We keep getting asked for a cheap round robot floor vacuum for flats with tile, laminate or wood floors. The buyers are people who'd never pay for a mapping robot but want something that looks like one on the shelf. Shops want to sell it at about 40 dollars, so it has to leave our factory at 12 or less. Plan on 100,000 a year.

It should pick up dust, hair and the sand that comes in on shoes, grains up to about 1 mm, and get at the dirt along skirting boards. A light dry wipe in the same pass would help sell it. It has to go under furniture with 75 mm of clearance and between chair legs 300 mm apart. When it meets a wall or a leg it must find its own way on. Keep it under 700 g. It should hold 150 ml of dirt, up to 50 g, and anyone must be able to empty it without tools. We want 1.3 hours on a charge at a mean 3 W from a 3.7 V supply, and a recharge within 4 hours from the 5 V USB lead we already pack with other products, which ends in a 3.5 x 1.35 mm barrel plug.

You know our shop: we mould plastics and assemble by hand. The toolroom can't handle more than two slides in a mould, and we have no metal machining, so any metal pieces come from outside.

---

**What 12 dollars leaves room for**

The floor is hard and flat, so the loads are small. At about 580 g the robot weighs 5.7 N. With the weight near the middle, the front wheels carry about 5.7 x 57/130 = 2.5 N. Rolling, brushing and wiping should cost about 0.3 N of drag, an estimate still to be tested. The hard cases are a wall, a tangled brush and a jammed wheel.

The usual layout has two driven wheels, each with its own motor and gearbox, plus a bumper with switches. It steers well, but it needs a second drive train and sensors, and the price rules it out. I take one drive motor and let the obstacle do the steering.

**Turning away from a wall without steering**

Two 24 mm wheels sit on one rigid axle in a carrier that can swivel endlessly. An upright shaft on the swivel axis drives the axle through a pair of equal mitre gears. On open floor, tyre scrub and washer friction hold the carrier's heading. When the body is blocked, the gear on the axle walks round the upright one and turns the carrier until the wheels find a free way. No wire crosses the swivel.

The carrier should hold its heading up to about 1.1 N of drag, which is 1.1 x 12 = 13 mN·m at the axle. That margin over 0.3 N needs testing on real floors.

A 130-size motor gives 0.7 mN·m at 8,000 rpm. Three spur stages, 10:50, 10:50 and 20:40, make 50:1. With 70% passing the gears, the shaft gets 0.7 x 50 x 0.7 = 25 mN·m at 160 rpm, or 0.2 m/s. Driving takes 0.3 x 12 = 4 mN·m and the two brushes about 5 each, 14 in all. Turning the carrier at a wall takes 13 instead of 4, so 23 in all: close to the rating, but stall gives 130.

The upright shaft and axle are 3 mm steel in greased plastic bores. At these loads ball bearings would only add cost. Meshing spur gears alternate acetal and nylon, which wear better together than like on like. The mitre pair is acetal on both sides.

**Brushes from the same motor**

Brush motors of their own would add two motors and their wiring. Instead the second gear shaft, at 320 rpm, carries a gear that turns an equal idler the other way. Each drives a 1.5 mm round belt to a brush pulley, 2:1, so the brushes run at 160 rpm and sweep inward at the front. A belt slips at about 16 mN·m, so a tangled brush doesn't stall the drive.

The brush axes stand 71 mm to each side of the swivel and 7 mm behind it, with 45 mm to the tips. Axes at 64 mm with 38 mm to the tips would reach only 102 mm out and leave 13 mm along a wall unswept; 71 + 45 = 116 mm passes the body's 115. The inner tips pass 71 - 45 = 26 mm from the centre line, in line with the ends of the 52 mm suction slot behind them. The wheels swing within about 20 mm, so they stay clear. The cloth begins 3 mm behind the sweep of the tips.

**Air, dirt and 75 mm of height**

A 50 mm impeller on a flat motor should move about 1.5 l/s. Through a 52 x 5 mm slot that would be only 6 m/s, and a 1 mm grain falls at about 7. So a moulded wedge, glued to the riser's front wall, narrows the slot to 3 mm: 1.5 l/s / (52 x 3 mm) = 9.6 m/s. A riser 3 mm deep all the way up would choke the fan, so the wedge thins out as the riser's width shrinks, and the air keeps 9 to 10 m/s up to the spout. This should lift dust, hair and sand to 1 mm, if the fan keeps up that flow. A strip of TPE behind the slot ends 0.4 mm above the floor and holds dirt back for the air.

I could end the bin ahead of the fan, but then it would lose about 30 ml and nearly half of the filter. So the bin has a shallow rear part above the fan, and the filter covers its whole top except the air outlet. The motor hangs under the fan, its terminals 0.4 mm off the base's floor. The top panel ends up 55 mm above the floor.

The bin's inlet seat overhangs by 25 degrees, so the bin comes down onto its sponge gasket and slips only about 2 mm along it. A 0.5 mm rubber flap shuts the port when the fan stops. The top behind a seam 20 mm ahead of the centre is a lid on two goosenecks. It opens 100 degrees and presses the bin down when shut, so the bin needs no latch.

**A body for two-slide moulds**

At this volume every rigid plastic piece is injection moulded. Shells are ABS, 1.8 mm thick. Walls of 3 mm would add roughly 115,000 mm² x 1.2 mm x 1.05 g/cm³ = 145 g and break the 700 g limit. Bosses and ribs follow the draw. Only undercuts that earn it get slides: the bin's port, the duct's spout, the lid's catch and the belt grooves, never more than two in a tool. The brush hubs would need a core for every tuft, so they are moulded plain and drilled.

The three stepped shafts are cold-headed outside, with collars, shoulders and ends that stop each gear and wheel where it belongs.

A plain moulded cap with a silver disc gives the look of a mapping robot. It brings the height to 64 mm.

**Cell, board and leads**

One protected 18650 cell of 1,200 mAh holds 4.4 Wh. The motors draw 0.35 and 0.45 A, so 0.8 x 3.7 = 3 W. The cell lies behind a screwed door in a bay that takes lengths from 65 to 70 mm.

One board under the button carries the charger, the motor switches and a small controller. The controller, once programmed, is to cut both motors after 2 s over 0.65 A in the drive or 0.8 A in the fan. Turning at a wall takes about 0.5 A, so it shouldn't trip. The leads of motors and socket run along the floor in moulded clips to plugs with 2, 3 and 4 ways on top of the board; the cell plugs in from below.

**Putting it together and getting back in**

1. The gearbox case is screwed to the base. The open carrier goes in from below with the upright shaft, and the output gear is pressed on against an anvil.
2. The second shaft, motor, first gear and gearbox cover follow, then the two belt gears on top of it, the wheeled axle and the carrier's cover.
3. Rear wheels, scraper, duct with its wedge, fan, socket, board and cell go in next, then pulleys, belts and grille.
4. The top is assembled separately, and six screws from below close the shells. Brushes and cloth come last.

The owner lifts out the bin and unclips its lid to reach the filter. Each brush comes off with one screw, the cloth peels off its hook pads, and the cell changes through its door.

**Check against the brief**

- Furniture, 75 mm: met, 64 mm over the cap.
- Chair legs, 300 mm: met. The widest case is body radius plus brush reach, 115 + 142 = 257 mm.
- Mass under 700 g: met by estimate, about 580 g.
- 150 ml and 50 g: met for room, about 180 ml. Only 78 ml lies below the inlet's sill, so the flap must keep the rest in; to be tested. Level dirt covers the port from about 100 ml on. If the air can't open the flap then, the port must move up.
- Emptying without tools: met. The lid's catch opens at a pull of about 13 N, and the bin and its own lid come off by hand.
- 1.3 hours at 3 W and 3.7 V: met by calculation for a new cell, 4.4/3 = 1.47 h. Once it has faded below 3.9/4.4 = 89%, it must be changed to keep 1.3 h.
- Recharge in 4 hours from our lead: the socket fits. 1,200/450 = 2.7 h plus the taper gives about 3 h; to be tested.
- Dust and hair: to be tested.
- Sand to 1 mm: to be tested. The slot's 1.5 l/s / (52 x 3 mm) = 9.6 m/s stands against the 7 at which a 1 mm grain falls, but grains near 1 mm are at the limit of a fan with 1 W at its shaft. Whether the fan keeps up that flow, and whether the level spout carries such grains on at about 7 m/s, must be tested.
- Skirting boards: to be tested. The tips pass the rim by 27 mm at the front corners, and the body's side by 71 + 45 - 115 = 1 mm. Bristles trail as they sweep and may use up that 1 mm at the side, so the reach must be tested. Any strip that they leave along a wall is cleaned only as the body turns, so the tufts must then be longer; the cloth leaves 3 mm for that.
- Light wipe: to be tested. The cloth wipes only with its trailing part, under its own weight, because more drag could swing the carrier.
- Finding its own way: to be tested.
- Looks: to be tested on buyers; the cap serves it.
- Two slides, no metal machining: met. No tool has more than two, and all metal pieces come from outside.
- 100,000 a year: served by moulding and cold heading, but not shown. Moulding capacity and the time for hand assembly, with 37 screws in each robot, have to be worked out.
- 12 dollars: not costed. The single drive motor, plain bores, belts, moulded gears and lack of bump sensors serve it. Bought pieces, moulding and assembly must be priced before release, floor sensors included.

I can't accept one more weakness for the price: nothing senses a drop, so stairs must be blocked off, and the robot could fall on someone. Safety at a drop is missed. Infrared floor sensors round the rim must stop the drive at an edge; their stopping distance needs testing, and they add cost. Still to be worked out are their number and places, as the carrier can drive the body any way round, their leads and inputs on the board, and how the robot gets away from an edge. The controller's program is still to be written.

The model that follows doesn't have these sensors yet, and they hold up its release.

design.py (build123d, millimetres) builds the pieces and their assembly, and ends with product, the parts list, where each made piece names the folder of its shop programs. Its other words: bodies: what moves as one, the first standing still; joins: how the copies of a body hold; joints: a tree, each at 0 in the pose drawn; after: joints that move first; holds_by: the pair that keeps a setting, or hand, or load; stops: copies that meet at the end of a range; couples: gears, screws, belts and cables; followers: pushed along until they touch; rolls: how it runs on the floor; cables: drawn only; order: each copy with the way it comes from, and how far; show: about six seconds of the product at work; comes_out: pulls right out; along: threaded on before the wire is fixed; pushed: stays until it is moved on; limbs: a latch, tab or flap that bends as part of its piece; yearly: how many are made in a year; spec: the ratings, loads, sizes and flows of such a product; drives: what moves each axis; tools: tool points with their payload. Part 1 of 3:

FILE: design.py
"""Round floor sweeper. y is forward, z is up; a piece's origin lies on the floor under its own axis unless its function says otherwise."""

import functools
import math

from build123d import *


# ---- Mouldings
WALL = 1.8  # shells
THIN = 1.5  # inner mouldings
RIB = 1.1
DRAFT = 1
SEAT_DRAFT = 0.6  # ribs, bores and deep walls
PLAY = 0.2  # running fit between mouldings, on the diameter
SHAFT_PLAY = 0.15  # of a steel shaft in a moulded bore
GRIP = 0.06  # press fit of a moulding on a knurl or a trapped pin, on the diameter
LEAD = 0.3  # lead-in chamfer

# ---- Screws for plastics: thread, length, pilot, clearance hole, boss
SCREW, SCREW_L, PILOT, CLEAR, BOSS = 2.6, 8, 2.1, 2.9, 5.6
SMALL, SMALL_L, SMALL_PILOT, SMALL_CLEAR, SMALL_BOSS = 2.2, 6.5, 1.75, 2.5, 4.8

# ---- Body
BODY_R = 115
UNDERSIDE = 6
FLOOR = UNDERSIDE + WALL
SPLIT = 13  # where the upper shell stands on the base
SIDE_TOP = 50
RIM_TOP = 54.5
RIM_R, RIM_LAND = 104.5, 1.5
GROOVE_R, GROOVE_Z = 100.5, 51.8
DECK = 53
CEILING = DECK - WALL
TOP = 55
TOP_R, TOP_EDGE = 102.3, 1
SEAM_Y, SEAM_GAP = 20, 1
NOTCH_X, NOTCH_Y, NOTCH_W, NOTCH_SWEEP, NOTCH_LIP = 103.5, 6, 11, 18, 3
RECESS_W, RECESS_TIP_W, RECESS_R, RECESS_Z = 26, 18, 113, 51.4  # finger recess behind the lid
RIM_SCREWS = [(s * x, y) for x, y in ((35.5, 97.5), (101, -14), (52, -88)) for s in (1, -1)]
RIM_POST_TOP, RIM_POST_D, RIM_BORE = 40, 9.6, 6.4
RIM_RIBS, RIM_RIB_TOP = 20, 17
VENTS, VENT, VENT_PITCH, VENT_Y = 4, (5, 9), 9, -102  # under the rear edge

# ---- Cap and button: width and corner radius of each rounded square
CAP_Y, CAP_H = 51.5, 9
COLLAR, COLLAR_H = (46.4, 20), 1.2
TURRET = (41, 17.5)
DISC, DISC_T = (35, 15), 0.3
CAP_SCREWS = [(-10, CAP_Y), (10, CAP_Y)]
BUTTON_AT, BUTTON, BUTTON_PROUD = (29, 66), (14, 5.5), 0.5
BUTTON_FLANGE, BUTTON_TRAVEL, BUTTON_FLOAT = 1.2, 0.25, 0.4  # it rests on the switch, with float above and below its stroke
BUTTON_SEAT = DECK - BUTTON_FLOAT - BUTTON_FLANGE
BUTTON_FLOOR = BUTTON_SEAT - BUTTON_TRAVEL - BUTTON_FLOAT
PANEL_SCREWS, PANEL_BOSS_Z = [(-84, 42), (84, 42), (0, 96)], 48

# ---- Lid hinge and catch
HINGE_X, HINGE_Y, HINGE_Z = 82.5, 25.4, 51.4
NECK_W, NECK_IN, NECK_OUT, NECK_HUB = 20, HINGE_Y - SEAM_Y + SEAM_GAP / 2, 10.5, 1.5
NECK_RIBS, NECK_RIB = 4, 2.4
TAIL_R, KNEE, STOP_Z = 14.3, (9.2, -7.5), 48.2  # the tail swings up under a beam of the shell
PIVOT_D, PIVOT_L = 2.9, 2.6
PAD_X, PAD_Y, PAD_T = (65.5, 96.5), -7, 1  # spreads a gooseneck's load into the lid
LID_OPEN = 100
KEEPER_Y, KEEPER_Z = -96.6, 43
CATCH_W, CATCH_T, CATCH_BARB, CATCH_TIP, CATCH_BEND = 10, 1.1, 0.8, 40.2, 5
CATCH_HOLD = 55  # the barb's holding face, from the line of pull

# ---- Wheels and swivel
SWIVEL = (0, 73)
WHEEL_D, WHEEL_W, RIM_D, TREADS = 24, 7, 18, 24
TYRE_BORE = 17.5  # stretched over the rim
AXLE_Z = WHEEL_D / 2
TRACK = 27.6
SHAFT_D, PIN_D = 3, 2
STUB_D, STOP_D, STOP_T = 2.2, 4.6, 0.8  # the stepped ends of axle and main shaft, and the collar that stops a mitre gear
DRIVE_HUB_L = 7.6  # the hubs bear on the carrier before the mitre gears bottom
AXLE_L = TRACK + DRIVE_HUB_L
REAR_WHEELS, REAR_PIN_L, REAR_HUB_L = [(62, -57), (-62, -57)], 20, 8.2
ARCH_W, ARCH_L, ARCH_TOP = 9, 27.5, 25.5
SNAP_W, SNAP_T, SNAP_BARB, SNAP_SLIT = 2.4, 1.25, 0.35, 1.2  # a pair of fingers keeps each end of a rear pin; they bend by 0.9%
SNAP_X, SNAP_ROOT, SNAP_TIP = (REAR_PIN_L - SNAP_W) / 2, 19.5, 9.4
WELL_D, WELL_TOP = 45.6, 25
JOURNAL_D, JOURNAL_BOSS = 8, 12
THRUST_BORE, THRUST_D, THRUST_T = 8.4, 16, 1.6  # nylon washer M8
CARRIER_R, CARRIER_W, CARRIER_TOP, CARRIER_SCREW_Y = 16, 19.6, 21.8, 12.8
MITRE_M, MITRE_Z = 0.8, 14
MITRE_FRONT, MITRE_BACK, MITRE_HUB = 3.6, 7, 7.8  # from the apex
MITRE_R = 6.15

# ---- Gearbox: 10:50, 10:50 and 20:40 give 50:1
MODULE, BACKLASH, SHIFT = 0.5, 0.1, 0.35
PINION_Z, WHEEL_Z, SECOND_PINION_Z, OUTPUT_Z, TAKE_OFF_Z = 10, 50, 20, 40, 24
CENTRES = MODULE * (PINION_Z + WHEEL_Z) / 2
TAKE_OFF_X = MODULE * TAKE_OFF_Z / 2
TRAIN_ANGLE = 200
CASE_Z = 29
CASE_FLOOR = CASE_Z + THIN
CASE_TOP = 41.7
COVER_TOP = CASE_TOP + THIN
OUTPUT_LEVEL, SECOND_LEVEL, FIRST_LEVEL = (31.2, 34.4), (35, 38), (38.4, 41)
PINION_LEVEL, TAKE_OFF_LEVEL = (38.1, 41.5), (43.5, 46.1)
END_PLAY = 0.2
CASE_SCREWS = [(26, 87), (-24.5, 55.5), (-49, 89)]
COVER_SCREWS = [(14.5, 72), (-18.8, 100), (-37.8, 63.2)]
STUD_D, STUD_TOP = 4.4, 48.4
GEAR_PIN_L, GEAR_PIN_Z = 14, 30
MAIN_SHAFT_TOP, TAKE_OFF_SHAFT_TOP = 43.5, 48
SECOND_STOP_D, SECOND_TOP = 3.4, 40.9  # the take-off shaft's collar, and the gear's hub under it
ANVIL_D = 2.6  # hole in the wheel well's roof, through which a pin backs the take-off shaft
LEAD_WINDOW = 8  # in the motor's pocket; a two-way plug passes
MOTOR_D, MOTOR_FLATS, MOTOR_L, MOTOR_SHAFT_L, MOTOR_Z = 20.1, 15.1, 25, 9, 36.3  # 130-size can
MOTOR_BOSS, MOTOR_BOSS_H, MOTOR_TABS = 6.1, 1.6, 3

# ---- Brushes
BRUSHES = [(71, 66), (-71, 66)]  # the tips pass the body's side by 1
BRUSH_POSE = [47, 125]
BRUSH_R, TUFT_W, TUFT_PITCH = 45, 7.8, 36
FANS = 3  # of three tufts each
TUFT_D, TUFT_HOLE, TUFT_HELD, TUFT_TIP_T = 2.58, 2.5, 5.5, 1.2
TUFT_ROOT, TUFT_Z, TUFT_DROOP, TUFT_PRESS = 5.5, 7.5, 20, 0.2  # straight, a tuft would end 7 under the floor, which bends it with 0.01 N
HUB_D, HUB_LEVEL, HUB_NECK, HUB_TOP = 22, (3.6, 7.8), 8.9, 17
HEX_AF, HEX_Z = 5, 7.2  # the hub is screwed against the end of the hexagon
DRUM_D, DRUM_TOP, TOWER_BORE, TOWER_TOP = 27, 12, 9.2, 45.2
SPINDLE_D = 6.6
BRUSH_PLAY = 0.6  # end play of pulley and hub on their tower
BELT_D, BELT_Z, SMALL_PULLEY, BIG_PULLEY, PULLEY_W = 1.5, 47.2, 9.5, 19, 3.6  # pulleys at the cord's middle

# ---- Suction duct and scraper: the fan's 1.5 l/s pass the mouth at 9.6 m/s and the riser at 9 to 10
SLOT_Y, SLOT_L, SLOT_W, SLOT_Z = 42, 52, 5, 3
MOUTH_W, WEDGE_TIP = 3, 0.5  # what the wedge leaves open of the slot's width, and its thickness at the top
DUCT_WALL, DUCT_FOOT, FUNNEL, ELBOW = 1.6, FLOOR + PLAY, (9, 20), 3
PORT_W, PORT_H, PORT_Z = 36, 6, 33
DUCT_Z, DUCT_SCREWS = 19.5, [(-34.5, SLOT_Y), (34.5, SLOT_Y)]
SCRAPER_Y, SCRAPER_Z, SCRAPER_L, SCRAPER_T, SCRAPER_HEAD = 33.5, 0.4, 62, 1.2, 1.4
CLAMP_Z, CLAMP_SCREWS = 13.5, [(x, 28) for x in (-24, 0, 24)]

# ---- Gaskets of soft polyurethane sponge, 5 kPa at this squeeze: 2 N on the bin's inlet seat, 1 N on its outlet bead
FOAM, SQUEEZE = 3, 1
GASKET_W, GASKET_SLIP, OUTLET_GASKET_D = 3.5, 2, 32  # the inlet's seat slips so far along its gasket, whose opening is higher by that
BEAD_D, BEAD_W = 27, 1.2

# ---- Fan
FAN = (0, -54)
FAN_Z, SCROLL_H = 23, 8.5
SCROLL_Z = FAN_Z + THIN
SCROLL_TOP = SCROLL_Z + SCROLL_H + THIN
TONGUE_R, TONGUE_ANGLE, SCROLL_R, SCROLL_ANGLE = 27, -110, 34, 193
OUTLET_W, OUTLET_Y = 32, -55.6  # from the fan's axis
INLET_D, GUARD_SPOKES = 22, 7
IMPELLER_D, BLADES, FAN_GAP = 50, 9, 0.8
FAN_SCREWS = [(35, 2), (-39.5, 0), (9, -38), (-29, -38)]  # from the fan's axis
FAN_PEGS, FAN_LUG = [(x, y - 4.4) for x, y in FAN_SCREWS[:2]], 1.3
FAN_MOTOR_D, FAN_MOTOR_L, FAN_SHAFT_L, FAN_MOTOR_PITCH = 24.4, 12.3, 8, 17  # 300-size can
GRILLE_W, GRILLE_TOP, GRILLE_SLOTS = 48, 37, 8

# ---- Dust bin, 180 ml
BIN_W, BIN_FRONT, BIN_REAR = 118, 17.2, -76
BIN_CORNERS = (8, 22)  # front and rear: filter and lid fit one way round
BIN_Z, BIN_LEDGE, BIN_RIM, BIN_INSET = 9, 46, 51.3, 1.8
BIN_SHOULDER = BIN_LEDGE - THIN
BIN_STEP_Y, BIN_ARCH_R, BIN_HEEL = -36, 36.5, 1.2
BIN_STEP_Z = SCROLL_TOP + FOAM + LEAD
BIN_PLAY, POCKET_Z, BIN_RAIL_X, BIN_LIFT = 0.8, 36, 42, 50
BIN_STOP_Z, BIN_RAMP = 12, (3.5, 10)  # the stops behind the bin lead its heel in
BIN_PADS = [(s * x, y) for x, y in ((BIN_RAIL_X, 8), (20, -68)) for s in (1, -1)]  # the lid bears on these, near its hinges and its catch
SEAT_W, SEAT_LEAN, SEAT_FOOT = 51, 25, 22.5  # the inlet's seat overhangs, so that the bin comes down on its gasket
FLAP_W, FLAP_T, FLAP_SPAN, FLAP_ROOT, FLAP_OPEN = 40, 0.5, (-6, 9.5), 5.5, 30  # up the seat from the port's middle; about 80 Pa lift it
FINGER_Y, FINGER_R, FINGER_ROOM, FINGER_LIP = -22.5, 11, 18.5, 3
CLIP_Y, CLIP_ROOM = 23.5, 4.3  # the bin lid's clips lie to each side of the finger wells
CLIP_W, CLIP_T, CLIP_BARB, CLIP_TIP = 9, 1.1, 0.55, 42.3
FILTER_T, FILTER_SQUEEZE, FILTER_GRID = 0.5, 0.15, (7, 5)
FRAME_Z = BIN_LEDGE + FILTER_T - FILTER_SQUEEZE

# ---- Cell, socket, board and mop
CELL_X, CELL_D, CELL_L, CELL_ROOM = 82.5, 18.4, 69, 70.5  # protected 18650 cell; the bay takes 65 to 70 long
BAY_W, BAY_REAR, BAY_FRONT, BAY_LEDGE, BAY_WINDOW = 20, -45, 47.5, 4, 14
CELL_REAR = BAY_REAR + (CELL_ROOM - CELL_L) / 2
CELL_Z = UNDERSIDE + THIN + CELL_D / 2
BAY_TOP = CELL_Z + CELL_D / 2 + FOAM - SQUEEZE
DOOR_SCREW, DOOR_SEAT, DOOR_LUG = (CELL_X, BAY_REAR - 6), 8.6, 8.4
SOCKET_AT, SOCKET_PANEL = (-106, -30, 20), 2
SOCKET_NECK, SOCKET_FLATS, SOCKET_L = 8, 7.3, 12  # M8 panel socket for a 3.5 x 1.35 barrel plug
BOARD_Z, BOARD_T = 31, 1.6
BOARD_TOP = BOARD_Z + BOARD_T
BOARD_OUTLINE = [(21, 25), (89, 25), (89, 42), (50, 72), (21, 72)]
BOARD_SCREWS = [(40, 66), (64.5, 33), (44, 39)]
SWITCH_H, SWITCH_PINS = 13, (6.5, 4.5)
PLUG_Y, PLUG_PITCH, PLUG_H = 29.5, 2, 8  # JST PH
CELL_PLUG_Y = 30.5  # it hangs from the board into the bay, with room for a finger ahead and, the cell laid aside, a thumb behind
# Pin 1 and number of ways; the charge plug is too wide for a motor's header.
PLUGS = {"drive": (35, PLUG_Y, 2), "charge": (42.5, PLUG_Y, 4), "fan": (54, PLUG_Y, 3), "cell": (CELL_X - PLUG_PITCH, CELL_PLUG_Y, 3)}
WIRE_D, WIRE_BEND, WIRE_LANE, CLIP_GAP = 1.2, 4, 21.5, 1  # the clips pinch the leads
CLIPS = [(-25, WIRE_LANE, 0), (20, WIRE_LANE, 0), (-80, 0, 90), (66.5, -5, 90), (-44, 38, 90)]
MOP_W, MOP_L, MOP_FRONT, MOP_T = 140, 75, 18, 3  # 1 clear of the floor under its pads: it wipes with its trailing part, and carries no weight
HOOK_PADS, HOOK_PAD, HOOK_T = [(-48, 0), (48, 0)], 22, 2


def polar(r, angle, about=(0, 0)):
    return about[0] + r * math.cos(math.radians(angle)), about[1] + r * math.sin(math.radians(angle))


def bearing(a, b):
    return math.degrees(math.atan2(b[1] - a[1], b[0] - a[0]))


def lean(height, draft=DRAFT):
    return height * math.tan(math.radians(draft))


SECOND_AT = (-TAKE_OFF_X, SWIVEL[1] + math.sqrt(CENTRES**2 - TAKE_OFF_X**2))
IDLER_AT = (TAKE_OFF_X, SECOND_AT[1])
FIRST_AT = polar(CENTRES, TRAIN_ANGLE, SECOND_AT)
MOTOR_AT = polar(CENTRES, TRAIN_ANGLE, FIRST_AT)
SEAT_Y = BIN_FRONT - BIN_INSET - lean(BIN_SHOULDER - BIN_INSET - PORT_Z, SEAT_LEAN)
SEAT = Location((0, SEAT_Y, PORT_Z), (90 - SEAT_LEAN, 0, 0))  # the middle of the bin's port: y runs up the seat, z into the bin
RATIO = (WHEEL_Z / PINION_Z) ** 2 * OUTPUT_Z / SECOND_PINION_Z
SUB = Mode.SUBTRACT
UP = (Align.CENTER, Align.CENTER, Align.MIN)
DOWN = (Align.CENTER, Align.CENTER, Align.MAX)


# ---- Outlines and features that many mouldings share


def rounded(w, h, r=0, at=(0, 0)):
    with BuildSketch() as sketch, Locations(at):
        RectangleRounded(w, h, r) if r else Rectangle(w, h)
    return sketch.face()


def square(size, grow=0, at=(0, 0)):
    """A rounded square (width, corner radius), grown all round."""
    return rounded(size[0] + 2 * grow, size[0] + 2 * grow, size[1] + grow, at)


def polygon(points, r=0):
    with BuildSketch() as sketch:
        Polygon(*points, align=None)
        if r:
            fillet(sketch.vertices(), r)
    return sketch.face()


def hull(circles):
    """The outline of a band round circles (centre, radius) that are listed anticlockwise."""
    pairs = list(zip(circles, circles[1:] + circles[:1]))
    normals = [bearing(a, b) - math.degrees(math.acos((ra - rb) / math.dist(a, b))) for (a, ra), (b, rb) in pairs]
    with BuildSketch() as sketch:
        with BuildLine():
            for k, ((a, ra), (b, rb)) in enumerate(pairs):
                CenterArc(a, ra, normals[k - 1], (normals[k] - normals[k - 1]) % 360)
                Line(polar(ra, normals[k], a), polar(rb, normals[k], b))
        make_face()
    return sketch.face()


def drafted(outline, wide, narrow, draft=DRAFT):
    """An outline drawn from its full size at height wide to height narrow."""
    way = 1 if narrow > wide else -1
    solid = Solid.extrude(Pos(0, 0, wide) * outline, (0, 0, narrow - wide))
    sides = [face for face in solid.faces() if abs(face.normal_at().Z) < 0.5]
    return solid.draft(sides, Plane((0, 0, wide), z_dir=(0, 0, way)), draft) if draft else solid


def slab(outline, z0, z1):
    return drafted(outline, z0, z1, 0)


def peg(at, d, wide, narrow, draft=DRAFT):
    """A round boss or core pin of diameter d at height wide."""
    plane, h = Plane((*at, wide), x_dir=(1, 0, 0), z_dir=(0, 0, 1 if narrow > wide else -1)), abs(narrow - wide)
    return Solid.make_cone(d / 2, d / 2 - lean(h, draft), h, plane) if draft else Solid.make_cylinder(d / 2, h, plane)


def post(at, d, tip, foot, draft=SEAT_DRAFT):
    """A boss of diameter d at its tip, which widens to its foot."""
    return peg(at, d + 2 * lean(abs(tip - foot), draft), foot, tip, draft)


def turned(points, at=(0, 0), radii=None):
    """A profile of (radius, height) points revolved about z; radii rounds the corners with these numbers."""
    with BuildPart() as part:
        with BuildSketch(Plane.XZ) as profile:
            Polygon(*points, align=None)
            for k, r in (radii or {}).items():
                fillet(profile.vertices().sort_by_distance(points[k])[0], r)
        revolve(axis=Axis.Z)
    return Pos(*at) * part.solid()


def bore(at, d, mouth, end, lead=LEAD):
    """A plain hole with a lead-in at its mouth."""
    way = 1 if end > mouth else -1
    return turned([(0, mouth), (d / 2 + lead, mouth), (d / 2, mouth + way * lead), (d / 2, end), (0, end)], at)


def pilot(at, d, mouth, end):
    """A cored hole with a lead-in and draft; it has its size 2.5 in from the mouth."""
    way, r = 1 if end > mouth else -1, d / 2 + lean(2.5, SEAT_DRAFT)
    return turned([(0, mouth), (r + LEAD, mouth), (r, mouth + way * LEAD), (r - lean(abs(end - mouth), SEAT_DRAFT), end), (0, end)], at)


def hexagon(af):
    with BuildSketch() as sketch:
        RegularPolygon(af / 2, 6, major_radius=False)
    return sketch.face()


def rod_x(d, x0, x1, y, z):
    return Solid.make_cylinder(d / 2, abs(x1 - x0), Plane((min(x0, x1), y, z), z_dir=(1, 0, 0)))


def across(outline, x0, x1):
    """A side profile (y, z) drawn from x0 to x1."""
    return Solid.extrude(Plane.YZ.offset(x0) * outline, (x1 - x0, 0, 0))


def along(outline, y0, y1, draft=0):
    """A front profile (x, z) drawn from y0, where it has its full size, to y1."""
    return Plane.XZ * drafted(outline, -y0, -y1, draft)


def both(solid):
    return [solid, solid.mirror(Plane.YZ)]


# ---- Upper shell, panel, lid, cap and button


def notch_outline(grow=0):
    """The notch in the right side, swept back from its root."""
    x0, x1, half = NOTCH_X - grow, BODY_R + 5, NOTCH_W / 2 + grow
    y0, y1 = (NOTCH_Y - lean(x - NOTCH_X, NOTCH_SWEEP) for x in (x0, x1))
    return polygon([(x0, y0 - half), (x1, y1 - half), (x1, y1 + half), (x0, y0 + half)], 0.8 + max(grow, 0))


def lipped_notch(grow=0):
    """The notch with its mouth rounded into the side wall."""
    x0, half, flanks = NOTCH_X - grow, NOTCH_W / 2 + grow, []
    for s in (-1, 1):
        x1 = math.sqrt(side_r(TOP) ** 2 - (NOTCH_Y - lean(BODY_R - NOTCH_X, NOTCH_SWEEP) + s * half) ** 2) + 0.2 - grow
        y0, y1 = (NOTCH_Y - lean(x - NOTCH_X, NOTCH_SWEEP) + s * half for x in (x0, x1))
        flanks.append([(x0, y0), (x1, y1), (x1, y1 + 2 * s * NOTCH_LIP), (BODY_R + 5, y1 + 2 * s * NOTCH_LIP)])
    with BuildSketch() as sketch:
        Polygon(*flanks[0], *flanks[1][::-1], align=None)
        for root, mouth, *_ in flanks:
            fillet(sketch.vertices().sort_by_distance(root)[0], 0.8)
            fillet(sketch.vertices().sort_by_distance(mouth)[0], NOTCH_LIP)
    return sketch.face()


def bin_outline(grow=0):
    with BuildSketch() as sketch:
        with Locations((0, (BIN_FRONT + BIN_REAR) / 2)):
            Rectangle(BIN_W + 2 * grow, BIN_FRONT - BIN_REAR + 2 * grow)
        for end, r in zip((-1, 0), BIN_CORNERS):
            fillet(sketch.vertices().group_by(Axis.Y)[end], r + grow)
    return sketch.face()


def recess_outline(grow=0):
    tip, mouth, rear, front = RECESS_TIP_W / 2 + 0.7 * grow, RECESS_W / 2 + 2 + 1.5 * grow, -RECESS_R - grow, 2 - GROOVE_R + grow
    return polygon([(-tip, rear), (tip, rear), (mouth, front), (-mouth, front)], 4.5 + grow)


def side_r(z):
    """Outer radius of the side wall at a height."""
    return BODY_R - lean(z - SPLIT, SEAT_DRAFT)


def grille_outline(grow=0):
    """The exhaust opening seen from behind; it runs out through the shell's lower edge."""
    half, top = GRILLE_W / 2 + grow, GRILLE_TOP + grow
    return polygon([(-half - 1, SPLIT - 5), (half + 1, SPLIT - 5), (half, top), (-half, top)], 3 + grow)


@functools.cache
def shell_skin():
    profile = [(0, SPLIT), (BODY_R, SPLIT), (side_r(SIDE_TOP), SIDE_TOP), (RIM_R + RIM_LAND, RIM_TOP), (RIM_R + 0.1, RIM_TOP),
               (RIM_R, GROOVE_Z), (GROOVE_R, GROOVE_Z), (GROOVE_R - 0.1, DECK), (0, DECK)]
    return turned(profile, radii={2: 1.2, 3: 2, 4: 0.5})


def neck_slot(grow=0):
    rear, front = HINGE_Y - TAIL_R + WALL - grow, HINGE_Y + KNEE[0] + 0.5 + grow
    return rounded(NECK_W + 0.6 + 2 * grow, front - rear, 0.3 + grow / 2, (HINGE_X, (front + rear) / 2))


def pad_outline(front, grow=0):
    (x0, x1), rear = PAD_X, PAD_Y - grow
    return rounded(x1 - x0 + 2 * grow, front - rear, 2.5, ((x0 + x1) / 2, (front + rear) / 2))


def bin_pocket(grow, top):
    """The room for the bin, for the clips and lips at its ends, and for a finger at each end."""
    ends = rounded(BIN_W + 2 * (CLIP_ROOM + grow), 2 * (CLIP_Y + grow) + CLIP_W + 6, 2 + grow, (0, FINGER_Y))
    well = hull([((x, FINGER_Y), FINGER_R + grow) for x in (BIN_W / 2, BIN_W / 2 + FINGER_LIP + FINGER_ROOM - FINGER_R)])
    return [drafted(bin_outline(BIN_PLAY + grow), top, POCKET_Z), drafted(ends, top, POCKET_Z), *both(drafted(well, top, POCKET_Z + WALL - grow, 2))]


def shell_hollows():
    """All that is sunk into the upper shell from above."""
    seat_r, reach = (PIVOT_D + PLAY) / 2, NECK_W / 2 + PIVOT_L + 0.3
    pivot_seat = across(hull([((HINGE_Y, HINGE_Z), seat_r), ((HINGE_Y, TOP), seat_r + 0.05)]), HINGE_X - reach, HINGE_X + reach)
    return [*both(drafted(lipped_notch(), TOP, SPLIT - 1, SEAT_DRAFT)),
            drafted(recess_outline(), TOP, RECESS_Z, 45),  # finger recess
            *bin_pocket(0, DECK),
            *both(drafted(neck_slot(), DECK, STOP_Z)), *both(pivot_seat),
            *both(drafted(pad_outline(SEAM_Y + 1.5, 0.2), DECK, DECK - PAD_T - 0.1, 30)),
            drafted(rounded(CATCH_W + 2.6, 5.5, 0, (0, KEEPER_Y + 2.75 - lean(DECK - KEEPER_Z, 4))), DECK, KEEPER_Z, 4),  # catch slot
            slab(square(BUTTON, 1.4, BUTTON_AT), BUTTON_FLOOR, DECK),  # seat of the button's flange
            *[peg(at, SMALL_BOSS + 0.6, DECK, PANEL_BOSS_Z) for at in PANEL_SCREWS]]


def make_upper_shell():
    side_in, rim_in = side_r(SIDE_TOP) - WALL, RIM_R + WALL
    room = [(0, SPLIT), (BODY_R - WALL, SPLIT), (side_in, SIDE_TOP - 1.1), (rim_in + 0.1, RIM_TOP - 2.2), (rim_in, GROOVE_Z - WALL),
            (GROOVE_R - WALL, GROOVE_Z - WALL), (GROOVE_R - WALL - 0.1, CEILING), (0, CEILING)]
    inside = CEILING + 0.5
    socket_door = hull([((SOCKET_AT[1], SPLIT - 5), 7), (SOCKET_AT[1:], 6.5)])
    with BuildPart() as shell:
        add(shell_skin())
        add(turned(room, radii={2: 1}), mode=SUB)
        # walls round the notches, and backing under the finger recess
        add([solid & shell_skin() for solid in both(drafted(notch_outline(WALL), TOP, SPLIT, SEAT_DRAFT))])
        add(drafted(recess_outline(1.4 * WALL), TOP, RECESS_Z - WALL, 45) & shell_skin())
        # skirt of the bin pocket with its finger wells
        add(bin_pocket(WALL, inside))
        # collars with the pivot bearings, and the stop beams from the pocket to the notches
        bearings = rounded(NECK_W + 2 * PIVOT_L + 4, 7, 1, (HINGE_X, HINGE_Y))
        beam = rounded(NOTCH_X - BIN_W / 2 - 1, RIB + 0.3, 0, ((NOTCH_X + BIN_W / 2) / 2, HINGE_Y - TAIL_R + WALL / 2))
        add([solid for outline in (neck_slot(WALL), bearings, beam) for solid in both(drafted(outline, inside, STOP_Z))])
        add(both(drafted(pad_outline(SEAM_Y + 3, 1), inside, CEILING - PAD_T, 30)))
        # keeper of the catch, button seat and screw cups
        add(drafted(rounded(CATCH_W + 6, 6, 1.2, (0, KEEPER_Y)), inside, KEEPER_Z, 4))
        add(slab(square(BUTTON, 2.8, BUTTON_AT), BUTTON_FLOOR - THIN, inside))
        add([peg(at, SMALL_BOSS + 3.4, inside, PANEL_BOSS_Z - THIN) for at in PANEL_SCREWS])
        # bosses for the rim screws
        add([post(at, BOSS, RIM_POST_TOP, GROOVE_Z - 0.5) for at in RIM_SCREWS])
        add(shell_hollows(), mode=SUB)
        add([pilot(at, PILOT, RIM_POST_TOP, GROOVE_Z - WALL) for at in RIM_SCREWS], mode=SUB)
        add([peg(at, SMALL_CLEAR, PANEL_BOSS_Z - THIN, DECK, 0) for at in PANEL_SCREWS], mode=SUB)
        add([peg(at, CLEAR, CEILING, DECK, 0) for at in CAP_SCREWS] + [peg(BUTTON_AT, 10, BUTTON_FLOOR - THIN, DECK, 0)], mode=SUB)
        # openings for the suction duct, the exhaust grille and the charging socket
        add(drafted(rounded(PORT_W + 2 * GASKET_W + 3, 8, 0, (0, BIN_FRONT + 1)), POCKET_Z, BIN_SHOULDER - 3), mode=SUB)
        add(along(grille_outline(), -BODY_R - 1, -RIM_R - 1), mode=SUB)
        add(across(socket_door, -BODY_R, SOCKET_AT[0] + 1), mode=SUB)
    return shell.part


def top_plate(side, seam_edge):
    """The part of the round top that lies ahead of the seam (side 1) or behind it (-1)."""
    seam = SEAM_Y + side * SEAM_GAP / 2
    with BuildPart() as plate:
        add(turned([(0, DECK), (TOP_R, DECK), (TOP_R, TOP), (0, TOP)], radii={2: TOP_EDGE}))
        with BuildSketch(Plane.YZ) as keep:
            Polygon((seam, DECK - 1), (seam + side * 2 * TOP_R, DECK - 1), (seam + side * 2 * TOP_R, TOP), (seam, TOP), align=None)
            fillet(keep.vertices().sort_by_distance((seam, TOP))[0], seam_edge)
        extrude(amount=BODY_R, both=True, mode=Mode.INTERSECT)
    return plate.part


def neck_reliefs():
    """Ramps under the panel's edge that clear the goosenecks of the open lid."""
    slope = LID_OPEN - 90 + DRAFT
    foot = HINGE_Y + ((NECK_HUB + PLAY) / math.cos(math.radians(slope)) - DECK + HINGE_Z) / lean(1, slope)
    ramp = polygon([(SEAM_Y, DECK), (foot, DECK), (SEAM_Y, DECK + lean(foot - SEAM_Y, slope))])
    return both(across(ramp, HINGE_X - NECK_W / 2 - 0.3, HINGE_X + NECK_W / 2 + 0.3))


def make_front_panel():
    with BuildPart() as panel:
        add(top_plate(1, 1.2))
        add([post(at, SMALL_BOSS, PANEL_BOSS_Z, DECK) for at in PANEL_SCREWS])
        add([pilot(at, SMALL_PILOT, PANEL_BOSS_Z, DECK + 0.7) for at in PANEL_SCREWS], mode=SUB)
        add(slab(square(BUTTON, PLAY, BUTTON_AT), DECK, TOP), mode=SUB)
        add([peg(at, BOSS + 0.3, DECK, TOP, 0) for at in CAP_SCREWS], mode=SUB)
        add(neck_reliefs(), mode=SUB)
    return panel.part


def crook_back(r, end):
    """The rear edge of a gooseneck at a radius from its pivot: down from the lid and round to an end."""
    Line((-r - 0.05, DECK - HINGE_Z), (-r, 0))
    ThreePointArc((-r, 0), polar(r, 225), end)


def neck_profile():
    """A gooseneck seen from the side: down from the lid, round under the panel's edge and up to the pivot. Its tail meets the stop."""
    def shut(y, z):
        return polar(math.hypot(y, z), bearing((0, 0), (y, z)) + LID_OPEN)

    top, back, drop = DECK - HINGE_Z, NECK_HUB + lean(NECK_IN), STOP_Z - HINGE_Z
    crook, heel, toe = (-back, -math.sqrt(NECK_IN**2 - back**2)), shut(-math.sqrt(NECK_OUT**2 - drop**2), drop), shut(-TAIL_R, drop)
    with BuildSketch() as sketch:
        with BuildLine():
            crook_back(NECK_OUT, heel)
            Polyline(heel, toe, (KNEE[0] - 0.6, toe[1] + 0.5), KNEE, polar(NECK_HUB, 45))
            ThreePointArc(polar(NECK_HUB, 45), (0, NECK_HUB), (-NECK_HUB, 0))
            Line((-NECK_HUB, 0), crook)
            ThreePointArc(crook, polar(NECK_IN, 215), (-NECK_IN, 0))
            Polyline((-NECK_IN, 0), (-NECK_IN, top), (-NECK_OUT - 0.05, top))
        make_face()
    return Pos(HINGE_Y, HINGE_Z) * sketch.face()


def neck_taper():
    """Gives a gooseneck its width and the draft of its sides."""
    return drafted(rounded(NECK_W, 40, 0, (HINGE_X, HINGE_Y)), TOP, HINGE_Z - TAIL_R - 2, SEAT_DRAFT)


def neck_pockets():
    """Core a gooseneck out to a web with ribs."""
    top, web, far, pitch = DECK - HINGE_Z, NECK_IN + WALL, TAIL_R + 2, (NECK_W - NECK_RIB) / (NECK_RIBS - 1)
    with BuildSketch() as sketch:
        with BuildLine():
            crook_back(web, polar(web, 280))
            Polyline(polar(web, 280), (NECK_HUB, top), (far, top), (far, -far), (-far, -far), (-far, top), (-web - 0.05, top))
        make_face()
    beyond = across(Pos(HINGE_Y, HINGE_Z) * sketch.face(), HINGE_X - NECK_W, HINGE_X + NECK_W)
    places = [(HINGE_X + (k + 1 - NECK_RIBS / 2) * pitch, HINGE_Y) for k in range(NECK_RIBS - 1)]
    return [drafted(rounded(pitch - NECK_RIB + 0.3, 40, 0, at), HINGE_Z - far - 1, TOP, SEAT_DRAFT) & beyond for at in places]


def make_lid():
    back, root = KEEPER_Y + PLAY, KEEPER_Z + lean(PLAY, 90 - CATCH_HOLD)
    tooth = root - lean(CATCH_BARB, 90 - CATCH_HOLD)
    catch = polygon([(back, DECK), (back, root), (back - CATCH_BARB, tooth), (back - CATCH_BARB, tooth - 0.4), (back + 0.3, CATCH_TIP),
                     (back + CATCH_T, CATCH_TIP), (back + CATCH_T + 0.15, DECK)])
    neck = (across(neck_profile(), HINGE_X - NECK_W, HINGE_X + NECK_W) & neck_taper()).cut(*neck_pockets())
    pad = drafted(pad_outline(HINGE_Y), DECK, DECK - PAD_T, 50)
    with BuildPart() as lid:
        add(top_plate(-1, 0.4))
        add(both(neck.solid()))
        add(both(pad.split(Plane.XZ.offset(SEAM_GAP / 2 - SEAM_Y), Keep.TOP)))
        add(both(rod_x(PIVOT_D, HINGE_X - NECK_W / 2 - PIVOT_L, HINGE_X + NECK_W / 2 + PIVOT_L, HINGE_Y, HINGE_Z)))
        add(across(catch, -CATCH_W, CATCH_W) & drafted(rounded(CATCH_W, 10, 0, (0, KEEPER_Y)), DECK, CATCH_TIP - 1))
    return lid.part


def make_cap():
    crown, moat = TOP + CAP_H, 0.7
    with BuildPart() as cap:
        add(slab(square(COLLAR), TOP, TOP + COLLAR_H))
        fillet(cap.edges().group_by(Axis.Z)[-1], 0.8)
        add(slab(square(TURRET, moat), TOP + COLLAR_H - 0.3, crown), mode=SUB)  # shadow line round the turret
        add(drafted(square(TURRET), TOP, crown, 3))
        fillet(cap.edges().group_by(Axis.Z)[-1], 1.5)
        add(slab(square(DISC, 0.15), crown - DISC_T, crown), mode=SUB)
        add(drafted(square(TURRET, -WALL), TOP, crown - 2, 3), mode=SUB)
        bosses = [(x, y - CAP_Y) for x, y in CAP_SCREWS]
        add([post(at, BOSS, DECK, crown - 2) for at in bosses])
        add([pilot(at, PILOT, DECK, crown - 2) for at in bosses], mode=SUB)
    return cap.part


def make_cap_disc():
    with BuildPart() as disc:
        with BuildSketch():
            RectangleRounded(DISC[0], DISC[0], DISC[1])
        extrude(amount=DISC_T)
    return disc.part


def make_button():
    face, shoulder, tip = TOP + BUTTON_PROUD, BUTTON_SEAT + BUTTON_FLANGE, BOARD_TOP + SWITCH_H
    with BuildPart() as button:
        add(drafted(square(BUTTON), shoulder, face))
        fillet(button.edges().group_by(Axis.Z)[-1], 0.6)
        add(slab(square(BUTTON, 1.2), BUTTON_SEAT, shoulder))
        add(drafted(square(BUTTON, -1.3), BUTTON_SEAT, face - THIN), mode=SUB)
        add([drafted(rounded(w, h), face - THIN, tip, SEAT_DRAFT) for w, h in ((4.4, 1.3), (1.3, 4.4))])  # stem
    return button.part


def make_grille():
    def wall(outer, inner):
        return turned([(side_r(z) - inset, z) for z, inset in ((SPLIT, inner), (SPLIT, outer), (SIDE_TOP, outer), (SIDE_TOP, inner))])

    behind = (-BODY_R - 1, -RIM_R)
    with BuildPart() as grille:
        add(wall(0.1, WALL + 0.1) & along(grille_outline(-PLAY), *behind))
        add(wall(WALL + 0.1, WALL + 0.1 + THIN) & along(grille_outline(2.5), *behind))
        add(wall(WALL + 0.1, 5) & along(rounded(GRILLE_W - 5, GRILLE_TOP - SPLIT - 4.6, 2, (0, (GRILLE_TOP + SPLIT) / 2)), *behind), mode=SUB)
        with BuildSketch(Plane.XZ.offset(RIM_R)):
            with Locations((0, SCROLL_Z + 1)), GridLocations(4.8, 1, GRILLE_SLOTS, 1):
                SlotOverall(16, 2.8, rotation=90)
        extrude(amount=BODY_R - RIM_R + 1, mode=SUB)
    return grille.part


# ---- Brushes


def tuft_places():
    angles = [fan * 360 / FANS + k * TUFT_PITCH for fan in range(FANS) for k in (-1, 0, 1)]
    return [Rot(0, 0, angle) * Pos(TUFT_ROOT, 0, TUFT_Z) * Rot(0, TUFT_DROOP, 0) for angle in angles]


def make_tuft():
    """A bundle of bristles along x from its root: round in the hub, spread flat toward the tip, and bent up by the floor."""
    run, drop = BRUSH_R - TUFT_ROOT, TUFT_Z + TUFT_PRESS - TUFT_TIP_T / 2
    length, bend = polar(math.hypot(run, drop), TUFT_DROOP - bearing((0, 0), (run, drop)))
    held = TUFT_HELD + 0.4
    with BuildPart() as tuft:
        for k, (w, h) in enumerate(((TUFT_D, TUFT_D), (TUFT_W - 1.6, 1.8), (TUFT_W - 0.7, 1.5), (TUFT_W - 0.3, 1.3), (TUFT_W, TUFT_TIP_T))):
            share = k / 4
            with BuildSketch(Plane.YZ.offset(held + share * (length - held))), Locations((0, bend * share**2 * (3 - share) / 2)):
                Ellipse(w / 2, h / 2)
        loft()
        add(rod_x(TUFT_D, 0, held, 0, 0))
        with BuildSketch(), Locations((length, -TUFT_W / 6), (length, TUFT_W / 6)):
            Rectangle(30, 0.2)
        extrude(amount=2 * bend, both=True, mode=SUB)
    return tuft.part


def brush_hub_blank():
    """A dished disc that slopes with its tufts; its bevelled rim rides over edges in the floor."""
    (low, high), rim, seat = HUB_LEVEL, HUB_D / 2, HEX_Z - THIN
    collar, shoulder = HUB_NECK / 2 + 1, DRUM_TOP - BRUSH_PLAY
    neck_top = HUB_NECK / 2 - lean(HUB_TOP - shoulder, SEAT_DRAFT)
    toe = rim - lean(high - 1.2 - low, TUFT_DROOP)
    profile = [(0, seat), (toe - lean(seat - low, 90 - TUFT_DROOP), seat), (toe, low), (rim - 0.03, high - 1.2), (rim, high),
               (collar + 0.1, high + lean(rim - collar, TUFT_DROOP)), (collar, shoulder), (HUB_NECK / 2, shoulder),
               (neck_top, HUB_TOP - LEAD), (neck_top - LEAD, HUB_TOP), (0, HUB_TOP)]
    with BuildPart() as hub:
        add(turned(profile, radii={2: 0.5}))
        add(drafted(hexagon(HEX_AF + SHAFT_PLAY), HUB_TOP, HEX_Z, SEAT_DRAFT), mode=SUB)
        add(peg((0, 0), SMALL_CLEAR, seat, HEX_Z, 0), mode=SUB)
        add(peg((0, 0), HEX_AF + 1.2, HUB_TOP, HUB_TOP - 1, 45), mode=SUB)
    return hub.part


def make_brush_hub():
    with BuildPart() as hub:
        add(brush_hub_blank())
        add([place * rod_x(TUFT_HOLE, 0, TUFT_HELD + 1, 0, 0) for place in tuft_places()], mode=SUB)  # drilled for the tufts
    return hub.part


def belt_groove(pulley_d):
    """The ring that a pulley's groove takes away: round at its floor, opening outward."""
    r, seat = pulley_d / 2, BELT_D / 2
    with BuildPart() as ring:
        with BuildSketch(Plane.XZ):
            add(hull([((r, BELT_Z), seat), ((r + 4, BELT_Z), seat + 0.6)]))
        revolve(axis=Axis.Z)
    return ring.solid()


def make_brush_pulley():
    low, high, rim = BELT_Z - PULLEY_W / 2, BELT_Z + PULLEY_W / 2, BIG_PULLEY / 2
    foot = SPINDLE_D / 2 - lean(TOWER_TOP - HUB_TOP, SEAT_DRAFT)
    profile = [(0, HUB_TOP), (foot, HUB_TOP), (SPINDLE_D / 2, TOWER_TOP), (SPINDLE_D / 2 + 1.4, TOWER_TOP), (SPINDLE_D / 2 + 1.4, low),
               (rim + 0.9, low), (rim + 0.9, high), (0, high)]
    with BuildPart() as pulley:
        add(turned(profile))
        add(belt_groove(BIG_PULLEY), mode=SUB)
        with BuildSketch(mode=Mode.PRIVATE) as windows:  # between four spokes
            Circle(rim - 2.1)
            Circle(SPINDLE_D / 2 + 1.5, mode=SUB)
            Rectangle(1.6, BIG_PULLEY, mode=SUB)
            Rectangle(BIG_PULLEY, 1.6, mode=SUB)
        add([drafted(face, high, low) for face in windows.faces()], mode=SUB)
        add(drafted(hexagon(HEX_AF), HUB_TOP, HEX_Z, SEAT_DRAFT))
        chamfer(pulley.edges().group_by(Axis.Z)[0], LEAD)
        add([peg((0, 0), 3.6, high, HUB_TOP + 4.5, SEAT_DRAFT), pilot((0, 0), SMALL_PILOT, HEX_Z, HUB_TOP + 2.5)], mode=SUB)
    return pulley.part


def make_belt():
    """Stretched round a take-off pulley at the origin and a brush pulley on +x."""
    path = hull([((0, 0), SMALL_PULLEY / 2), ((math.dist(IDLER_AT, BRUSHES[0]), 0), BIG_PULLEY / 2)]).outer_wire()
    with BuildPart() as belt:
        with BuildSketch(Plane(path @ 0, z_dir=path % 0)):
            Circle(BELT_D / 2)
        sweep(path=path)
    return belt.part


# ---- Base


def fan_screws():
    return [(FAN[0] + x, FAN[1] + y) for x, y in FAN_SCREWS]


def screw_posts():
    """Place and height of the posts for gearbox, board, fan and duct."""
    return [(at, z) for places, z in ((CASE_SCREWS, CASE_Z), (BOARD_SCREWS, BOARD_Z), (fan_screws(), FAN_Z), (DUCT_SCREWS, DUCT_Z)) for at in places]


def arch(at, grow, foot):
    """The hood over a rear wheel."""
    solid = drafted(rounded(ARCH_W + 2 * grow, ARCH_L + 2 * grow, 0, at), foot, ARCH_TOP + grow)
    return solid.fillet(WHEEL_D / 2 + grow, solid.edges().group_by(Axis.Z)[-1].filter_by(Axis.X))


def bay_outline(grow=0):
    return rounded(BAY_W + 2 * grow, BAY_FRONT - BAY_REAR + 2 * grow, 1 + max(grow, 0), (CELL_X, (BAY_FRONT + BAY_REAR) / 2))


def lug_outline(grow=0):
    return hull([(DOOR_SCREW, DOOR_LUG / 2 + grow), ((CELL_X, BAY_REAR - 1), DOOR_LUG / 2 + grow)])


def pin_slot(at):
    """Takes a rear wheel's pin from below."""
    return across(hull([((at[1], UNDERSIDE - 1), PIN_D / 2 + 0.25), ((at[1], AXLE_Z), PIN_D / 2)]), at[0] - REAR_PIN_L / 2 - PLAY, at[0] + REAR_PIN_L / 2 + PLAY)


def snap_places():
    return [(x + s * SNAP_X, y) for x, y in REAR_WHEELS for s in (1, -1)]


def snap_fingers(at):
    """A pair of fingers that hang from the roof of a pin's housing, before the pin's slot parts them."""
    return drafted(rounded(SNAP_W, PIN_D + 0.3 + 2 * SNAP_T, 0, at), SNAP_ROOT, SNAP_TIP, SEAT_DRAFT)


def snap_pocket(at):
    """Frees the fingers on all sides."""
    room = rounded(SNAP_W + 2 * SNAP_SLIT, PIN_D + 0.3 + 2 * (SNAP_T + SNAP_SLIT), 0.5, at)
    return drafted(room, UNDERSIDE, SNAP_ROOT, SEAT_DRAFT).cut(snap_fingers(at))


def pin_windows():
    """Over the barbs that keep the rear wheels' pins."""
    return [drafted(rounded(SNAP_W + 0.2, PIN_D + 0.35, 0, at), SNAP_ROOT + THIN, AXLE_Z - 1, SEAT_DRAFT) for at in snap_places()]


@functools.cache
def base_skin():
    return turned([(0, UNDERSIDE), (BODY_R - 0.1, UNDERSIDE), (BODY_R, SPLIT), (0, SPLIT)], radii={1: 6.5})


def base_hollows():
    """All that is sunk into the base from below."""
    tower_top = TOWER_BORE / 2 - lean(TOWER_TOP - 3 - DRUM_TOP, SEAT_DRAFT)
    tower = [(0, UNDERSIDE - 1), (DRUM_D / 2 + 2, UNDERSIDE - 1), (DRUM_D / 2, UNDERSIDE + 1), (DRUM_D / 2 - 0.2, DRUM_TOP),
             (TOWER_BORE / 2 + LEAD, DRUM_TOP), (TOWER_BORE / 2, DRUM_TOP + LEAD), (tower_top, TOWER_TOP - 3), (0, TOWER_TOP - 3)]
    journal = JOURNAL_D / 2 + PLAY / 2
    well = [(0, UNDERSIDE), (WELL_D / 2, UNDERSIDE), (WELL_D / 2 - lean(WELL_TOP - UNDERSIDE), WELL_TOP), (journal + LEAD, WELL_TOP), (journal, WELL_TOP + LEAD),
            (journal - 0.04, CASE_Z), (0, CASE_Z)]
    cell_stops = [drafted(rounded(4, THIN, 0, (CELL_X + s * (BAY_WINDOW / 2 + 2.1), BAY_REAR + CELL_ROOM + THIN / 2)), BAY_TOP, CELL_Z - 5, SEAT_DRAFT) for s in (1, -1)]
    return [turned(well, SWIVEL, {2: 1}), peg(SECOND_AT, ANVIL_D, WELL_TOP, CASE_Z), *[turned(tower, at) for at in BRUSHES],
            *[arch(at, 0, UNDERSIDE) for at in REAR_WHEELS], *[pin_slot(at) for at in REAR_WHEELS], *[snap_pocket(at) for at in snap_places()],
            drafted(bay_outline(), UNDERSIDE, BAY_TOP).cut(*cell_stops), drafted(lug_outline(PLAY), UNDERSIDE, DOOR_SEAT + THIN),
            *both(drafted(lipped_notch(-lean(TOP - UNDERSIDE, SEAT_DRAFT) + 0.15), UNDERSIDE, SPLIT, SEAT_DRAFT)),
            *[peg(at, RIM_BORE, UNDERSIDE, RIM_POST_TOP - WALL, SEAT_DRAFT) for at in RIM_SCREWS],
            *[peg(at, 3.4, UNDERSIDE, z - SCREW_L - THIN, SEAT_DRAFT) for at, z in screw_posts()],
            pilot(DOOR_SCREW, PILOT, DOOR_SEAT + THIN, DOOR_SEAT + SCREW_L + 1)]

def make_base():
    sunk = FLOOR - 0.5
    room = [(0, FLOOR), (BODY_R - WALL - 0.1, FLOOR), (BODY_R - WALL, SPLIT), (0, SPLIT)]
    rib = polygon([(BODY_R - 9, sunk), (BODY_R - 4, sunk + 0.2), (BODY_R - 1, SPLIT - 1), (BODY_R - 1, SPLIT), (BODY_R - WALL - 0.1, SPLIT),
                   (BODY_R - WALL - 0.2, RIM_RIB_TOP - 1), (BODY_R - WALL - 1, RIM_RIB_TOP), (BODY_R - 5.5, RIM_RIB_TOP)])
    rib = (across(rib, -1, 1) & drafted(rounded(RIB + 0.2, 20, 0, (0, BODY_R - 5)), sunk, RIM_RIB_TOP, SEAT_DRAFT)).solid()
    rib_angles = [(k + 0.5) * 360 / RIM_RIBS for k in range(RIM_RIBS) if k not in (RIM_RIBS // 2 - 1, RIM_RIBS // 2)]
    grille_back = -math.sqrt((BODY_R - WALL - THIN - 0.3) ** 2 - (GRILLE_W / 2) ** 2)
    barb = polygon([(PIN_D / 2 + y, AXLE_Z - depth) for y, depth in ((0.3, AXLE_Z - SNAP_TIP), (0.3, 0.4), (0.05, 0.4), (-SNAP_BARB, 0.85), (-SNAP_BARB, 1.15))])
    barb = across(barb, -SNAP_W, SNAP_W) & snap_fingers((0, 0))
    heel, (ramp_y, ramp_z) = BIN_STEP_Y - PLAY, BIN_RAMP
    stop = polygon([(heel + 0.05, sunk), (heel, BIN_STOP_Z), (heel - ramp_y, BIN_STOP_Z + ramp_z), (heel - ramp_y - THIN, BIN_STOP_Z + ramp_z), (heel - ramp_y - 3, sunk)])
    stop = across(stop, 0, BODY_R) & drafted(rounded(THIN, 20, 0, (BIN_RAIL_X, heel)), sunk, BIN_STOP_Z + ramp_z, SEAT_DRAFT)
    clip = [drafted(rounded(4, RIB + 0.1, 0, (0, s * (CLIP_GAP + RIB + 0.1) / 2)), sunk, FLOOR + 6, SEAT_DRAFT) for s in (1, -1)]
    gusset = along(polygon([(SOCKET_AT[0] + 1, sunk), (SOCKET_AT[0] + 9, sunk), (SOCKET_AT[0] + 1, SOCKET_AT[2] + 7)]), SOCKET_AT[1] - 10, SOCKET_AT[1] + 10)
    with BuildPart() as base:  # the underside and all within
        add(base_skin())
        add(turned(room, radii={1: 6.5 - WALL}), mode=SUB)
        add([solid & base_skin() for solid in both(drafted(notch_outline(WALL - 0.3), UNDERSIDE, SPLIT, SEAT_DRAFT))])
        add([Rot(0, 0, angle) * rib for angle in rib_angles])
        add([post(at, RIM_POST_D - 0.8, RIM_POST_TOP + 1.5, sunk) for at in RIM_SCREWS])
        # wheel well, brush drums and towers, rear wheel hoods, cell bay
        add([peg(SWIVEL, WELL_D + 2 * WALL, sunk, WELL_TOP + WALL), peg(SWIVEL, JOURNAL_BOSS, WELL_TOP, CASE_Z, 0), peg(SECOND_AT, BOSS, WELL_TOP, CASE_Z)])
        add([peg(at, DRUM_D + 2 * WALL - 0.4, sunk + 0.4, DRUM_TOP + WALL) for at in BRUSHES])
        add([peg(at, TOWER_BORE + 2 * THIN, DRUM_TOP, TOWER_TOP, SEAT_DRAFT) for at in BRUSHES])
        add([arch(at, THIN, sunk) for at in REAR_WHEELS])
        add([drafted(rounded(REAR_PIN_L + 2 * (SNAP_SLIT + THIN), PIN_D + 0.3 + 2 * (SNAP_T + SNAP_SLIT + THIN), 1.5, at), sunk, SNAP_ROOT + THIN, SEAT_DRAFT) for at in REAR_WHEELS])
        add([drafted(outline, sunk, BAY_TOP + THIN) for outline in (bay_outline(THIN), rounded(BAY_W - 8 + 2 * THIN, 2 * (BAY_LEDGE + THIN), 1.5, (CELL_X, BAY_FRONT)))])
        add([drafted(lug_outline(PLAY + THIN), sunk, DOOR_SEAT + 2 * THIN), post(DOOR_SCREW, BOSS, DOOR_SEAT + SCREW_L + 2.2, DOOR_SEAT)])
        # posts for gearbox, board, fan, duct and clamp strip
        add([post(at, BOSS, z, sunk) for at, z in screw_posts()] + [post(at, SMALL_BOSS, CLAMP_Z, sunk) for at in CLAMP_SCREWS])
        # rails and stops of the bin, wire clips, stops behind the grille, panel of the socket
        add(both(drafted(rounded(RIB, BIN_FRONT - BIN_STEP_Y - 4, 0, (BIN_RAIL_X, (BIN_FRONT + BIN_STEP_Y) / 2 - 3)), sunk, BIN_Z)))
        add(both(stop.solid()))
        add([Pos(x, y) * Rot(0, 0, angle) * jaw for x, y, angle in CLIPS for jaw in clip])
        add(both(drafted(rounded(RIB + 0.3, 5, 0, (GRILLE_W / 2 - 0.7, grille_back + 2.5)), sunk + 0.4, SPLIT + 7)))
        add(drafted(rounded(SOCKET_PANEL + 0.2, 17, 0, (SOCKET_AT[0] + SOCKET_PANEL / 2, SOCKET_AT[1])), sunk + 0.4, SOCKET_AT[2] + 8, 0.55))
        add([gusset & drafted(rounded(20, RIB + 0.4, 0, (SOCKET_AT[0], SOCKET_AT[1] + s * 7.6)), sunk, SOCKET_AT[2] + 8, SEAT_DRAFT) for s in (1, -1)])
        add(base_hollows(), mode=SUB)
        # holes from above
        add([pilot(at, PILOT, z, z - SCREW_L) for at, z in screw_posts()], mode=SUB)
        add([pilot(at, SMALL_PILOT, CLAMP_Z, sunk) for at in CLAMP_SCREWS], mode=SUB)
        add([bore(at, BOSS + 0.3, RIM_POST_TOP + 1.5, RIM_POST_TOP) for at in RIM_SCREWS], mode=SUB)
        add([peg(at, CLEAR, RIM_POST_TOP, RIM_POST_TOP - WALL, 0) for at in RIM_SCREWS], mode=SUB)
        add([bore(at, SPINDLE_D + PLAY, TOWER_TOP, TOWER_TOP - 3) for at in BRUSHES], mode=SUB)
        # vents, and openings for the cell's plug, the duct, the scraper and the door's tab
        with BuildSketch(Plane.XY.offset(UNDERSIDE)), Locations((0, VENT_Y)), GridLocations(VENT_PITCH, 1, VENTS, 1):
            RectangleRounded(*VENT, 0.8)
        extrude(amount=WALL, mode=SUB)
        add(slab(rounded(BAY_WINDOW, 2 * (BAY_FRONT - 0.5 - CELL_PLUG_Y), 0, (CELL_X, CELL_PLUG_Y)), BAY_TOP, BAY_TOP + THIN), mode=SUB)
        add(slab(slot_outline(DUCT_WALL + PLAY / 2), UNDERSIDE, FLOOR), mode=SUB)
        add(slab(rounded(SCRAPER_L + 0.4, SCRAPER_T + 0.3, 0, (0, SCRAPER_Y)), UNDERSIDE, FLOOR), mode=SUB)
        add(drafted(rounded(BAY_W - 8, BAY_LEDGE + 0.8, 0, (CELL_X, BAY_FRONT + BAY_LEDGE / 2 - 0.6)), BAY_TOP + THIN, FLOOR, SEAT_DRAFT), mode=SUB)
        # the slot that keys the socket by its flats, and the barbs for the rear wheels' pins
        seat = hull([((SOCKET_AT[1], SOCKET_AT[2] - 0.7), SOCKET_FLATS / 2 + 0.1), ((SOCKET_AT[1], SOCKET_AT[2] + 12), SOCKET_FLATS / 2 + 0.25)])
        add(across(seat, SOCKET_AT[0] - 1, SOCKET_AT[0] + 3), mode=SUB)
        add(pin_windows(), mode=SUB)
        add([Pos(*at) * Rot(0, 0, angle) * barb for at in snap_places() for angle in (0, 180)])
    return base.part


def make_battery_door():
    inner = UNDERSIDE + THIN
    with BuildPart() as door:
        add(slab(bay_outline(-PLAY), UNDERSIDE, inner))
        add(slab(rounded(DOOR_LUG, BAY_REAR + 1 - DOOR_SCREW[1], 0, (CELL_X, (BAY_REAR + 1 + DOOR_SCREW[1]) / 2)), UNDERSIDE, inner))
        add(peg(DOOR_SCREW, DOOR_LUG, UNDERSIDE, DOOR_SEAT + THIN))
        add([peg(DOOR_SCREW, 5.6, UNDERSIDE, DOOR_SEAT), peg(DOOR_SCREW, CLEAR, DOOR_SEAT, DOOR_SEAT + THIN, 0)], mode=SUB)
        add([drafted(rounded(RIB, BAY_FRONT - BAY_REAR - 6, 0, (CELL_X + s * 7.6, (BAY_FRONT + BAY_REAR) / 2)), inner, inner + 2.5) for s in (1, -1)])
        edge = BAY_FRONT - PLAY
        tab = polygon([(edge - 1.6, inner), (edge, inner), (edge, FLOOR), (edge + 1, FLOOR),
                       (edge + 2.2, FLOOR + 0.3), (edge + 2.2, FLOOR + 1.3), (edge - 1.6, FLOOR + 1.3)])
        add(across(tab, CELL_X - 5, CELL_X + 5))
    return door.part


def make_cell_pad():
    with BuildPart() as pad:
        with BuildSketch():
            RectangleRounded(8, 40, 2)
        extrude(amount=FOAM)
    return pad.part


# ---- Gears and gearbox


def tooth_half_angle(teeth, shift, r):
    pitch_r = MODULE * teeth / 2
    alpha = math.radians(20)
    flank = math.acos(min(pitch_r * math.cos(alpha) / r, 1))
    half = (MODULE * (math.pi / 2 + 2 * shift * math.tan(alpha)) - BACKLASH / 2) / (2 * pitch_r)
    return math.degrees(half + math.tan(alpha) - alpha - math.tan(flank) + flank)


def toothed(teeth, flank):
    """A wheel's outline with a tooth on +x. flank: (radius, half angle) at the root, where the involute starts, its middle and the tip."""
    edges = []
    for k in range(teeth):
        rise, fall = ([polar(r, k * 360 / teeth + s * half) for r, half in flank] for s in (-1, 1))
        following = polar(flank[0][0], (k + 1) * 360 / teeth - flank[0][1])
        edges += [Edge.make_three_point_arc(*rise[-3:]), Edge.make_line(rise[-1], fall[-1]), Edge.make_three_point_arc(*fall[:-4:-1]), Edge.make_line(fall[0], following)]
        if len(flank) > 3:
            edges += [Edge.make_line(*rise[:2]), Edge.make_line(fall[1], fall[0])]
    return Face(Wire(edges))


def spur(teeth, level, shift=0):
    """An involute spur gear with a 20 degree pressure angle."""
    pitch_r = MODULE * teeth / 2
    root, tip = pitch_r + MODULE * (shift - 1.25), pitch_r + MODULE * (shift + (0.9 if shift > 0 else 1))
    start = max(root, pitch_r * math.cos(math.radians(20)))
    radii = ([root] if start > root + 0.05 else []) + [start, (start + tip) / 2, tip]
    return slab(toothed(teeth, [(r, tooth_half_angle(teeth, shift, r)) for r in radii]), *level)


def ring(inner, outer, z0, z1):
    return turned([(inner / 2, z0), (outer / 2, z0), (outer / 2, z1), (inner / 2, z1)])


def make_motor_pinion():
    with BuildPart() as gear:
        add(spur(PINION_Z, PINION_LEVEL, SHIFT))
        add(bore((0, 0), PIN_D - GRIP, *PINION_LEVEL, 0.2), mode=SUB)
    return gear.part


def make_first_gear():
    low, high = SECOND_LEVEL[0] - 0.4, CASE_TOP - END_PLAY
    with BuildPart() as gear:
        add([spur(WHEEL_Z, FIRST_LEVEL, -SHIFT), spur(PINION_Z, (low, FIRST_LEVEL[0]), SHIFT)])
        add(ring(5, 20.5, FIRST_LEVEL[0] + 1.4, FIRST_LEVEL[1]), mode=SUB)
        add(peg((0, 0), 5, FIRST_LEVEL[0], high, 0))
        add(bore((0, 0), PIN_D + SHAFT_PLAY, low, high, 0.2), mode=SUB)
    return gear.part


def make_second_gear():
    low, high = CASE_FLOOR + LEAD, SECOND_TOP
    with BuildPart() as gear:
        add([spur(WHEEL_Z, SECOND_LEVEL, -SHIFT), spur(SECOND_PINION_Z, (low, SECOND_LEVEL[0]))])
        add(ring(5, 20.5, SECOND_LEVEL[0] + 1.5, SECOND_LEVEL[1]), mode=SUB)
        add(post((0, 0), 3.8, high, SECOND_LEVEL[1]))
        add(bore((0, 0), PIN_D - GRIP, high, low, 0.2), mode=SUB)
    return gear.part


def make_output_gear():
    low, high = CASE_FLOOR + LEAD, OUTPUT_LEVEL[1]
    with BuildPart() as gear:
        add([spur(OUTPUT_Z, OUTPUT_LEVEL), peg((0, 0), 6.5, low, high, 0)])
        add(ring(6.5, 15.5, high - 1.6, high), mode=SUB)
        add(bore((0, 0), STUB_D - GRIP, low, high, 0.2), mode=SUB)
    return gear.part


def take_off_blank():
    with BuildPart() as gear:
        add([spur(TAKE_OFF_Z, TAKE_OFF_LEVEL), peg((0, 0), SMALL_PULLEY + 1.2, TAKE_OFF_LEVEL[1], BELT_Z + PULLEY_W / 2, 0)])
        add(belt_groove(SMALL_PULLEY) & peg((0, 0), SMALL_PULLEY + 2, TAKE_OFF_LEVEL[1], BELT_Z + PULLEY_W / 2, 0), mode=SUB)
    return gear.part


def make_take_off_gear():
    with BuildPart() as gear:
        add(take_off_blank())
        add(bore((0, 0), PIN_D - GRIP, TAKE_OFF_LEVEL[0], TAKE_OFF_SHAFT_TOP, 0.2), mode=SUB)  # its floor stops on the shaft's end
        add(ring(4.6, 8, TAKE_OFF_LEVEL[0], TAKE_OFF_LEVEL[0] + 1.4), mode=SUB)
    return gear.part
